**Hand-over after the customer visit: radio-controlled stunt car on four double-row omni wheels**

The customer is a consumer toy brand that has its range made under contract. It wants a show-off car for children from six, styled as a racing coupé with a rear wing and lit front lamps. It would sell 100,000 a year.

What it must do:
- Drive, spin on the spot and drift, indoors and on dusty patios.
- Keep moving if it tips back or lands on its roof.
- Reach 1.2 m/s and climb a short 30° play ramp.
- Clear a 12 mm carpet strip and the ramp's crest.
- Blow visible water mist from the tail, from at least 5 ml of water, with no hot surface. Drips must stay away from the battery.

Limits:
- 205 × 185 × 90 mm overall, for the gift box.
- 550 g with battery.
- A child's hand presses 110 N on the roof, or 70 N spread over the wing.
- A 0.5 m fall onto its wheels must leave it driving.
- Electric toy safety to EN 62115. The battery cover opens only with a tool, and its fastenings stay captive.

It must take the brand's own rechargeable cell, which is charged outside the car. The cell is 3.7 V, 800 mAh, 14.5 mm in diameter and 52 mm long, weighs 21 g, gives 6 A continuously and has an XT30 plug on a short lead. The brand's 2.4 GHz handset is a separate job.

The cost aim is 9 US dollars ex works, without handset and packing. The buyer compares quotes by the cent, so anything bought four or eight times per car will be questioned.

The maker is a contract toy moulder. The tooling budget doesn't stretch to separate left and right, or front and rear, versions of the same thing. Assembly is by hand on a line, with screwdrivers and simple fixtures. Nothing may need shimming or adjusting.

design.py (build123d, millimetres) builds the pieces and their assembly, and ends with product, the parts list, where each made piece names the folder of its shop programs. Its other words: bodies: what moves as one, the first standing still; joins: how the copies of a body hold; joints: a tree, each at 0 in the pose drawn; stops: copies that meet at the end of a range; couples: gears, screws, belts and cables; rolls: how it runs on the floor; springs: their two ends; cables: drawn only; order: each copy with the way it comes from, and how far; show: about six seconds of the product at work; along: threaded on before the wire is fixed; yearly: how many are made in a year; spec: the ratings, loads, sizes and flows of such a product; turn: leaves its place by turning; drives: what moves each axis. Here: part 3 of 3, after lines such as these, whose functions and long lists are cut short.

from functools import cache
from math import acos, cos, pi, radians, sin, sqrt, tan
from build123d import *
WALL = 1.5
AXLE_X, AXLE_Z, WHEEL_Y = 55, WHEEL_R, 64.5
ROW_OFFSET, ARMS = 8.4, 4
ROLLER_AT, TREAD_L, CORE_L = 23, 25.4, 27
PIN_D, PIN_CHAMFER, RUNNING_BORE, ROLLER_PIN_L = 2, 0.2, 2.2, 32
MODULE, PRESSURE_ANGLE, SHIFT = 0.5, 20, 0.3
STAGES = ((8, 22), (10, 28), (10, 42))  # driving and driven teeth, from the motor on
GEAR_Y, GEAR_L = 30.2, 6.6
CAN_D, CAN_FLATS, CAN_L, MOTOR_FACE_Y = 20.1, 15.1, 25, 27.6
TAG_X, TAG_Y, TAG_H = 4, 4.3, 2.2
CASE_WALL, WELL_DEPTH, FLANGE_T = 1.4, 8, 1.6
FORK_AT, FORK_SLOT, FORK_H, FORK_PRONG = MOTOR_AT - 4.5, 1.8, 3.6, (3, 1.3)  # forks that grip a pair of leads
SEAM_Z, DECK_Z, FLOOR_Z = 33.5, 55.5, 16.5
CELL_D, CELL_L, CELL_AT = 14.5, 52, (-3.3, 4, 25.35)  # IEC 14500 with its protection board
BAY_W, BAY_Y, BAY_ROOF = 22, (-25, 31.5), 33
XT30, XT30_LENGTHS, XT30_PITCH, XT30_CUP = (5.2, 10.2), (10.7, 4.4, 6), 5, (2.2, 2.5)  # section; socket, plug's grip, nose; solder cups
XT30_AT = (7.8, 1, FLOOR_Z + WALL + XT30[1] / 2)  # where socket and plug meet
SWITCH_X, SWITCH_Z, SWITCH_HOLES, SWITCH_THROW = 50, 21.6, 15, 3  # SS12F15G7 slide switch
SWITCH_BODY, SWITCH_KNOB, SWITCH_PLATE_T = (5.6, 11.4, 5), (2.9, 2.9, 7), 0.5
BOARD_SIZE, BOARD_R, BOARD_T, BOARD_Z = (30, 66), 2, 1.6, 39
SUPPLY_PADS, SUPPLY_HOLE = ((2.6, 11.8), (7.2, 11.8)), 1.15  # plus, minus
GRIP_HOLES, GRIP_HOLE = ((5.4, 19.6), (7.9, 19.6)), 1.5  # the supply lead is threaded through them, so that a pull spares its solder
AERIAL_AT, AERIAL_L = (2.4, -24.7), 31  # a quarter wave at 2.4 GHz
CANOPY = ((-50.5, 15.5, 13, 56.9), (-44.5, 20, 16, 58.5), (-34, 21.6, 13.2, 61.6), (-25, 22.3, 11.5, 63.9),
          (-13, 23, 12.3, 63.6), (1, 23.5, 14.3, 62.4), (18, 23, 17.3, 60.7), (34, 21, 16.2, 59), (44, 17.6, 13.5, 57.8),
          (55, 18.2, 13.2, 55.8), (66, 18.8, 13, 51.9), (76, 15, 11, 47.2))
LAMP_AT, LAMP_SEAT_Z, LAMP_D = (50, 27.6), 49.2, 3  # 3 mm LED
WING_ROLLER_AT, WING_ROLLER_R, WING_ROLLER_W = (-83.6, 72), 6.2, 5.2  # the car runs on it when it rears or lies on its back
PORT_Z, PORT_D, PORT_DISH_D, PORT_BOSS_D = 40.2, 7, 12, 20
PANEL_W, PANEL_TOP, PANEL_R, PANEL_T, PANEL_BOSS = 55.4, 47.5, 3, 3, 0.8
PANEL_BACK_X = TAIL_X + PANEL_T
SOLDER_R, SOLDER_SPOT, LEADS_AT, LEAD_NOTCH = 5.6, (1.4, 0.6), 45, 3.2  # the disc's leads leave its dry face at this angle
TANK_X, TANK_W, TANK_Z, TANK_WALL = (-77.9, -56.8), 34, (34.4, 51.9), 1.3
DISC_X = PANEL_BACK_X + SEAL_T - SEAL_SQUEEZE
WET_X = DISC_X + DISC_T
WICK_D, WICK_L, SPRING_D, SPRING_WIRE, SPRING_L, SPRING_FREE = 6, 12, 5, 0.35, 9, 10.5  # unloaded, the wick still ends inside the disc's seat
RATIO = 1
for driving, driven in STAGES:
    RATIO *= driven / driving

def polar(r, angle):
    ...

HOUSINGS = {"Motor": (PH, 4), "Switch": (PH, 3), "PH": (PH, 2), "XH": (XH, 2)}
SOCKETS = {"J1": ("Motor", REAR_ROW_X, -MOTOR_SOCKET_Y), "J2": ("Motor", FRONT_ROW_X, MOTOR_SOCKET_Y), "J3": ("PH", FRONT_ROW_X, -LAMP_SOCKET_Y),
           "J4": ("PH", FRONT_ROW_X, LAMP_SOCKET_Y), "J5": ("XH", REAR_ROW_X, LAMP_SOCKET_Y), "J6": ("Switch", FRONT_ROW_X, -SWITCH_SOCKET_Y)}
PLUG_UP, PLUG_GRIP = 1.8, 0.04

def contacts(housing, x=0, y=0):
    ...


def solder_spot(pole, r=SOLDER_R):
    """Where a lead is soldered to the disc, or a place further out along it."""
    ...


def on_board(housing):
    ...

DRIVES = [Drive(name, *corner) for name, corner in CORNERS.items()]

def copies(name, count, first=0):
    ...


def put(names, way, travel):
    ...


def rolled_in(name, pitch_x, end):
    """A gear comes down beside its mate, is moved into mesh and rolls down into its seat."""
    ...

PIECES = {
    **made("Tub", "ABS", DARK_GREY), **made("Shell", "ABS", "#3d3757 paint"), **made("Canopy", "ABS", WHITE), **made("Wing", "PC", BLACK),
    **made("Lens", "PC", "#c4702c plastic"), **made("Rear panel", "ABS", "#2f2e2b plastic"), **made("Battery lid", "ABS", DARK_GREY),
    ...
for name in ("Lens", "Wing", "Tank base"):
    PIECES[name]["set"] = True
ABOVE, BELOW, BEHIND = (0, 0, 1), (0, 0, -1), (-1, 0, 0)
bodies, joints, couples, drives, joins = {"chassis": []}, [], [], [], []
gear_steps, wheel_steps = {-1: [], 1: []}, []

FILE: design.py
for n, d in enumerate(DRIVES):
    def one(piece):
        return f"{piece}-{n + 1}"
    out, inboard, wheel = (0, d.side, 0), (0, -d.side, 0), f"{d.name} wheel"
    pins, screws, retainers = copies("Roller pin", 2 * ARMS, 2 * ARMS * n), copies("Retainer screw", 2 * ARMS, 2 * ARMS * n), copies("Retainer", 2, 2 * n)
    treads, cores = copies("Tread", 2 * ARMS, 2 * ARMS * n), copies("Roller core", 2 * ARMS, 2 * ARMS * n)
    train = {"wheel": [one("Output shaft"), one("Outer carrier"), one("Inner carrier"), one("Hub screw"), *retainers, *pins, *screws],
             "second gear": [one("Second gear")], "first gear": [one("First gear")], "motor": [one("Pinion"), one("Motor rotor")]}
    for key, members in train.items():
        bodies[f"{d.name} {key}"] = members
        joints.append({"name": f"{d.name} {key}", "type": "hinge", "on": "chassis", "moves": f"{d.name} {key}", "at": [d.xs[key], d.side * (GEAR_Y + 2), AXLE_Z], "axis": [0, 1, 0]})
    for slow, fast, (driving, driven) in zip(train, list(train)[1:], reversed(STAGES)):
        couples.append({"follows": f"{d.name} {fast}", "drive": f"{d.name} {slow}", "ratio": -driven / driving, "between": [train[fast][0], train[slow][0]]})
    # Its driver holds a motor to 1 A: 1.73 mN m x 32.3 x 0.75 for three plastic stages. Free, 15000 rpm / 32.3 = 464 rpm, 1.6 m/s
    drives.append({"joint": wheel, "by": [one("Motor"), one("Motor rotor")], "rated": 0.015, "peak": 0.042, "speed": round(15000 * 6 / RATIO), "brake": False})
    joins.append([one("Pinion"), one("Motor rotor"), "press"])
    for k, place in enumerate(d.rollers):
        roller, axis = f"{d.name} roller {k + 1}", Plane(place).z_dir
        bodies[roller] = [cores[k], treads[k]]
        joints.append({"name": roller, "type": "hinge", "on": wheel, "moves": roller, "at": [round(v, 3) for v in place.position], "axis": [round(v, 5) for v in axis]})
        joins.append([treads[k], cores[k], "press"])  # stretched over the barrel, between its end discs
        wheel_steps.append({"group": roller, "steps": [{"put": [cores[k]]}, put(treads[k], axis, CORE_L + 1), put(pins[k], axis, ROLLER_PIN_L)]})
    for row, carrier in enumerate(("Outer carrier", "Inner carrier")):
        wheel_steps.append({"group": f"{d.name} row {row + 1}", "steps": [
            {"put": [one(carrier)]}, *[put(f"@{d.name} roller {ARMS * row + k + 1}", inboard, 25) for k in range(ARMS)],
            put(retainers[row], inboard, 25), put(screws[ARMS * row:ARMS * (row + 1)], inboard, 15)]})
    wheel_steps += [put(f"@{d.name} row 2", out, 30), put(f"@{d.name} row 1", out, 30), put(one("Hub screw"), out, 35)]
    pitch_xs = [d.xs[key] + d.end * MODULE * driving / 2 for key, (driving, _) in zip(("motor", "first gear", "second gear"), STAGES)]
    gear_steps[d.end] += [{"group": f"{d.name} motor", "steps": [{"put": [one("Motor"), one("Motor rotor")]}, put(one("Pinion"), out, 10)]}, put(f"@{d.name} motor", ABOVE, 30)]
    for k, gear in enumerate(("First gear", "Second gear")):
        group = f"{d.name} {gear.lower()}"
        gear_steps[d.end] += [{"group": group, "steps": [{"put": [one(gear)]}, put(f"Gear pin-{2 * n + k + 1}", out, 12)]}, rolled_in(f"@{group}", pitch_xs[k], d.end)]
    gear_steps[d.end].append(rolled_in(one("Output shaft"), pitch_xs[2], d.end))
# Each gearbox is greased, closed by its own two screws and run before it goes into the tub
gearboxes = [{"group": f"{name} gearbox", "steps": [
    {"put": [f"Gear case-{first}"]}, *gear_steps[end], put(f"Gear case-{first + 1}", ABOVE, 30), put(f"Gearbox screw-{first + 1}", ABOVE, 20), put(f"Gearbox screw-{first}", BELOW, 20)]}
    for name, end, first in (("rear", -1, 1), ("front", 1, 3))]

bodies["wing roller"] = ["Wing roller-1"]
joints.append({"name": "wing roller", "type": "hinge", "on": "chassis", "moves": "wing roller", "at": [WING_ROLLER_AT[0], 0, WING_ROLLER_AT[1]], "axis": [0, 1, 0]})
bodies["switch knob"] = ["Switch knob-1"]
joints.append({"name": "power", "type": "slide", "on": "chassis", "moves": "switch knob", "at": [SWITCH_X, SWITCH_THROW / 2, SWITCH_Z], "axis": [0, 1, 0],
               "range": [-SWITCH_THROW, 0], "holds_by": ["Switch knob-1", "Switch-1"]})
board_sockets, board_plugs = ([name for housing in HOUSINGS for name in copies(f"{housing} {part}", len(on_board(housing)))] for part in ("socket", "plug"))
for plug, socket in zip(board_plugs, board_sockets):
    joins += [[socket, "Board-1", "solder"], [plug, socket, "press"]]
joins += [["Battery plug-1", "Battery socket-1", "press"], ["Battery socket-1", "Battery lid-1", "rests"]]
joins.append(["Tank base-1", "Tank-1", "weld"])  # ultrasonic
joins.append(["Lid insert-1", "Tub-1", "press"])
joins.append(["Wing-1", "Wing pin-1", "stake"])
joins.append(["Filler plug-1", "Tank-1", "press"])
joins += [[lens, "Shell-1", "stake"] for lens in copies("Lens", 2)] + [[lamp, "Shell-1", "glue"] for lamp in copies("Lamp", 2)]

BOARD_TOP, LOOP_R, FORK_Z = BOARD_Z + BOARD_T, 3.4, AXLE_Z + CAN_FLATS / 2 + CASE_WALL + 1.5
THIN, MEDIUM, THICK = 0.6, 0.9, 1.3  # 30, 26 and 22 AWG
SLACK_X, SLACK_Y, SLACK_Z = 66, (11, 21), 41.5  # the lamps' leads loop into the nose, so that the top lifts 60 before they are unplugged
PIGTAIL_Z, PIGTAIL_END, PIGTAIL_R = BAY_ROOF - 1.4, BAY_Y[0] + 1.5, 4.2  # the supply lead is folded along the bay; its connector lifts 30 out of it
AHEAD, LEFT, RIGHT = (1, 0, 0), (0, 1, 0), (0, -1, 0)


def wire(d, colour, *way):
    return {"d": d, "finish": f"{colour} rubber", "through": [["chassis", [round(v, 2) for v in at], list(heading)] for at, heading in way]}


def plugged(reference, way):
    """The start of a lead: out of one way of its plug and over into a loop, away from the board."""
    housing, x, y = SOCKETS[reference]
    (x, y), top, toward = contacts(housing, x, y)[way], BOARD_TOP + HOUSINGS[housing][0]["height"] + PLUG_UP - 0.5, 1 if x > 0 else -1
    return ((x, y, top), ABOVE), ((x + toward * LOOP_R, y, top + LOOP_R), (toward, 0, 0))


def forked(reference, pole):
    """The same from the plug's left (1) or right (-1) end, and on through the fork on the gear case."""
    _, x, y = SOCKETS[reference]
    toward = 1 if x > 0 else -1
    return *plugged(reference, -(pole > 0)), ((toward * (AXLE_X - FORK_AT), y + pole * FORK_SLOT / 4, FORK_Z), (toward, 0, 0))


# The electrics
# VBAT, 3.7 V, 4.7 A at most: cell (6 A, its protection cuts at 8) -> XT30 -> 22 AWG -> J7 -> main switch Q3 -> drivers, lamps and mist stage.
# At that current its 0.12 ohm lose 0.6 V. The slide switch, on J6, carries only the gate of Q3, and so cuts all.
# +2V5, 20 mA: regulator U1 on VBAT, for controller U2 and radio U3 with its 31 mm aerial; it holds through a start on a nearly flat cell.
# Motors: a 26 AWG pair each; rear pair J1 from driver U4, front pair J2 from U5. The drivers (1.5 A a bridge, with dead time and thermal cut-out)
# chop each motor at 1 A on starts, reversals and stalls. U2 reads the four shunts, and rests a motor that has stood at that limit for 2 s.
# Lamps, 12 mA each: J3 and J4, with the red lead (anode) on pin 1 of both, switched by Q2.
# Mist disc, 1.5 W at about 110 kHz: J5, from Q1 through the coils L1 and L2, 0.6 A at most. U2 reads the disc's voltage and tunes to its resonance.
# There are no brakes or encoders.
CABLES = []
for pole, colour in ((1, "red"), (-1, "black")):
    for d in DRIVES:
        tag_x, tag_y, tag_z = d.xs["motor"] + pole * d.end * TAG_X, d.side * TAG_Y, AXLE_Z + CAN_FLATS / 2 + TAG_H - 0.2
        way = 1 + (d.side > 0) + d.side * (pole > 0)
        over = [((d.xs["motor"], tag_y + d.side, tag_z + TAG_X), (d.end, 0, 0))] * (pole > 0)
        CABLES.append(wire(MEDIUM, colour, *plugged("J2" if d.end > 0 else "J1", way), *over, ((tag_x, tag_y, tag_z), BELOW)))
    for reference, side in (("J3", -1), ("J4", 1)):
        (out_y, back_y), run_z, bend = SLACK_Y, SLACK_Z + pole, (SLACK_Y[1] - SLACK_Y[0]) / 2
        CABLES.append(wire(MEDIUM, colour, *forked(reference, -pole), ((SLACK_X, side * out_y, run_z), AHEAD), ((SLACK_X + bend, side * (out_y + bend), run_z), (0, side, 0)),
                           ((SLACK_X, side * back_y, run_z), BEHIND), ((LAMP_AT[0] + pole * 1.27, side * LAMP_AT[1], LAMP_SEAT_Z - 2.6), (0, side, 0))))
    lead_x, run_y, run_z = (PANEL_BACK_X + DISC_X) / 2, TANK_W / 2 + 2, PANEL_TOP + 1.5 + pole / 2
    onto_disc = [((lead_x, y, PORT_Z + z), (0, -0.7, -0.7)) for y, z in (solder_spot(pole, PORT_BOSS_D / 2), solder_spot(pole, SOLDER_R + 0.4))]
    CABLES.append(wire(MEDIUM, colour, *forked("J5", pole), ((TANK_X[1] + 4, run_y, run_z), BEHIND), ((lead_x + LOOP_R, run_y, run_z), BEHIND),
                       ((lead_x, run_y - LOOP_R, run_z), RIGHT), *onto_disc))
    CABLES.append(wire(MEDIUM, colour, *forked("J6", pole), ((SWITCH_X - 8, pole * FORK_SLOT / 2, FORK_Z), AHEAD),
                       ((SWITCH_X, SWITCH_THROW * (pole > 0), SWITCH_Z + SWITCH_BODY[2] + 2.8), BELOW)))
    pad, (x, y), cup_z = SUPPLY_PADS[pole < 0], GRIP_HOLES[pole < 0], XT30_AT[2] - pole * XT30_PITCH / 2
    fold = max(PIGTAIL_R, (PIGTAIL_Z - cup_z) / 2)
    CABLES.append(wire(THICK, colour, ((*pad, BOARD_TOP), ABOVE), (((pad[0] + x) / 2, (pad[1] + y) / 2, BOARD_TOP + PIGTAIL_R), (x - pad[0], y - pad[1], 0)),
                       ((x, y, BOARD_TOP), BELOW), ((x, y, PIGTAIL_Z + PIGTAIL_R), BELOW), ((x, y - PIGTAIL_R, PIGTAIL_Z), RIGHT),
                       ((x, PIGTAIL_END + fold, PIGTAIL_Z), RIGHT), ((x, PIGTAIL_END, PIGTAIL_Z - fold), BELOW), ((x, PIGTAIL_END + fold, PIGTAIL_Z - 2 * fold), LEFT),
                       ((XT30_AT[0], XT30_AT[1] - XT30_LENGTHS[0] - XT30_CUP[1] + 0.2, cup_z), LEFT)))
    exit_at = polar(CELL_D / 2, -20 - 9 * pole)
    CABLES.append(wire(THICK, colour, ((XT30_AT[0], XT30_AT[1] + XT30_LENGTHS[1] + XT30_CUP[1] - 0.2, cup_z), LEFT),
                       ((CELL_AT[0] + exit_at[0], CELL_AT[1] + CELL_L / 2 - 3, CELL_AT[2] + exit_at[1]), (-0.6, 0.8, 0))))
CABLES.append(wire(THIN, "white", ((*AERIAL_AT, BOARD_TOP), ABOVE), ((AERIAL_AT[0] - 6, AERIAL_AT[1], BOARD_TOP + 6), BEHIND),
                   ((AERIAL_AT[0] - AERIAL_L + 3.4, AERIAL_AT[1], BOARD_TOP + 6), BEHIND)))

WHEELS = [f"{d.name} wheel" for d in DRIVES]


def coast(angle):
    """The free rollers, which take up a drift."""
    return {f"{d.name} roller {k + 1}": d.side * angle for d in DRIVES for k in range(2 * ARMS)}


product = {
    "name": "RC stunt car with double-row omni wheels",
    "yearly": 100000,
    "pieces": PIECES,
    "bodies": bodies,
    "joins": joins,
    "joints": joints,
    "stops": [{"joint": "power", "at": at, "between": ["Switch knob-1", "Switch-1"]} for at in (-SWITCH_THROW, 0)],
    "couples": couples,
    "drives": drives,
    "rolls": {"along": [1, 0, 0], "wheels": [[wheel, *copies("Tread", 2 * ARMS, 2 * ARMS * n)] for n, wheel in enumerate(WHEELS)]},
    "springs": [{"copy": "Wick spring-1", **{end: ["chassis", [WET_X + WICK_L + at, 0, PORT_Z]] for end, at in (("from", 0), ("to", SPRING_L))}}],
    "cables": CABLES,
    "order": [
        {"put": ["Tub-1"]}, put("Lid insert-1", BELOW, 15),
        put(["Switch-1", "Switch knob-1"], ABOVE, 30), put(copies("Switch screw", 2), ABOVE, 30),
        *gearboxes, put("@rear gearbox", ABOVE, 30), put("@front gearbox", ABOVE, 30), put(copies("Case screw", 8), ABOVE, 30),
        {"group": "mist unit", "steps": [
            {"put": ["Tank-1"]}, put("Tank base-1", BELOW, 12), put("Wick spring-1", BEHIND, 30), put("Wick-1", BEHIND, 20),
            {"group": "disc", "steps": [{"put": ["Mist disc-1"]}, put("Disc seal-1", AHEAD, 6)]}, put("@disc", BEHIND, 10),
            put("Rear panel-1", BEHIND, 10), put(copies("Panel screw", 2), BEHIND, 12), put("Filler seal-1", ABOVE, 12)]},
        put("@mist unit", ABOVE, 35), put(copies("Tank screw", 2), ABOVE, 30),
        {"group": "board", "steps": [{"put": ["Board-1"]}, put(board_sockets, ABOVE, 8)]},
        put("@board", ABOVE, 25), put(copies("Board screw", 2), ABOVE, 20),
        put(board_plugs, ABOVE, 12),  # those of the lamps go in with the finished top held over the tub
        {"group": "wing", "steps": [
            {"put": ["Wing-1"]}, {"group": "wing roller", "steps": [{"put": ["Wing roller-1"]}, put("Wing pin-1", LEFT, 12)]}, put("@wing roller", ABOVE, 15)]},
        {"group": "top", "steps": [
            {"put": ["Shell-1"]}, put(copies("Lens", 2), ABOVE, 15), put(copies("Lamp", 2), BELOW, 25), put("Canopy-1", ABOVE, 15), put(copies("Canopy screw", 2), BELOW, 28),
            put("@wing", ABOVE, 12), put(copies("Wing screw", 2), BELOW, 38)]},
        put("@top", ABOVE, 35), put(copies("Body screw", 4), BELOW, 40), put("Filler plug-1", ABOVE, 25),
        *wheel_steps,
        # The socket hangs out of the bay on the board's lead; the cell is plugged in outside, and both are tucked in
        {"group": "connector", "steps": [{"put": ["Battery socket-1"]}, put("Battery plug-1", LEFT, 10)]}, put("Cell-1", BELOW, 25), put("@connector", BELOW, 25),
        {**put("Battery lid-1", BELOW, 20), "path": [[0, -1.5, -0.5], [0, -2, -0.5], [0, 0, -20]], "turn": {"at": [0, BAY_Y[1] + WALL, FLOOR_Z + WALL], "axis": [1, 0, 0], "angle": 20}},
        put("Lid screw-1", BELOW, 15),  # screwed through the lid's lip, then into the insert
    ],
    "show": [
        {"move": {"power": -SWITCH_THROW}, "seconds": 0.3},
        {"move": {"power": 0}, "seconds": 0.3},
        {"light": True, "seconds": 0.4},
        {"move": {"roll": 350}, "seconds": 1.8},
        {"move": {"roll": -150, **coast(360)}, "seconds": 2.2},
        {"move": {"roll": 0, **coast(720)}, "seconds": 1},
    ],
    "spec": {
        "size": [185, 165, 78], "volts": 3.7,
        "grams": 430,
        "loads": [  # a child's hand, on the crown of the canopy and on the wing
            {"on": "Canopy-1", "newtons": 110, "way": [0, 0, -1], "at": [CANOPY[4][0], 0, CANOPY[4][3]]},
            {"on": "Wing-1", "newtons": 70, "way": [0, 0, -1]}],
    },
}
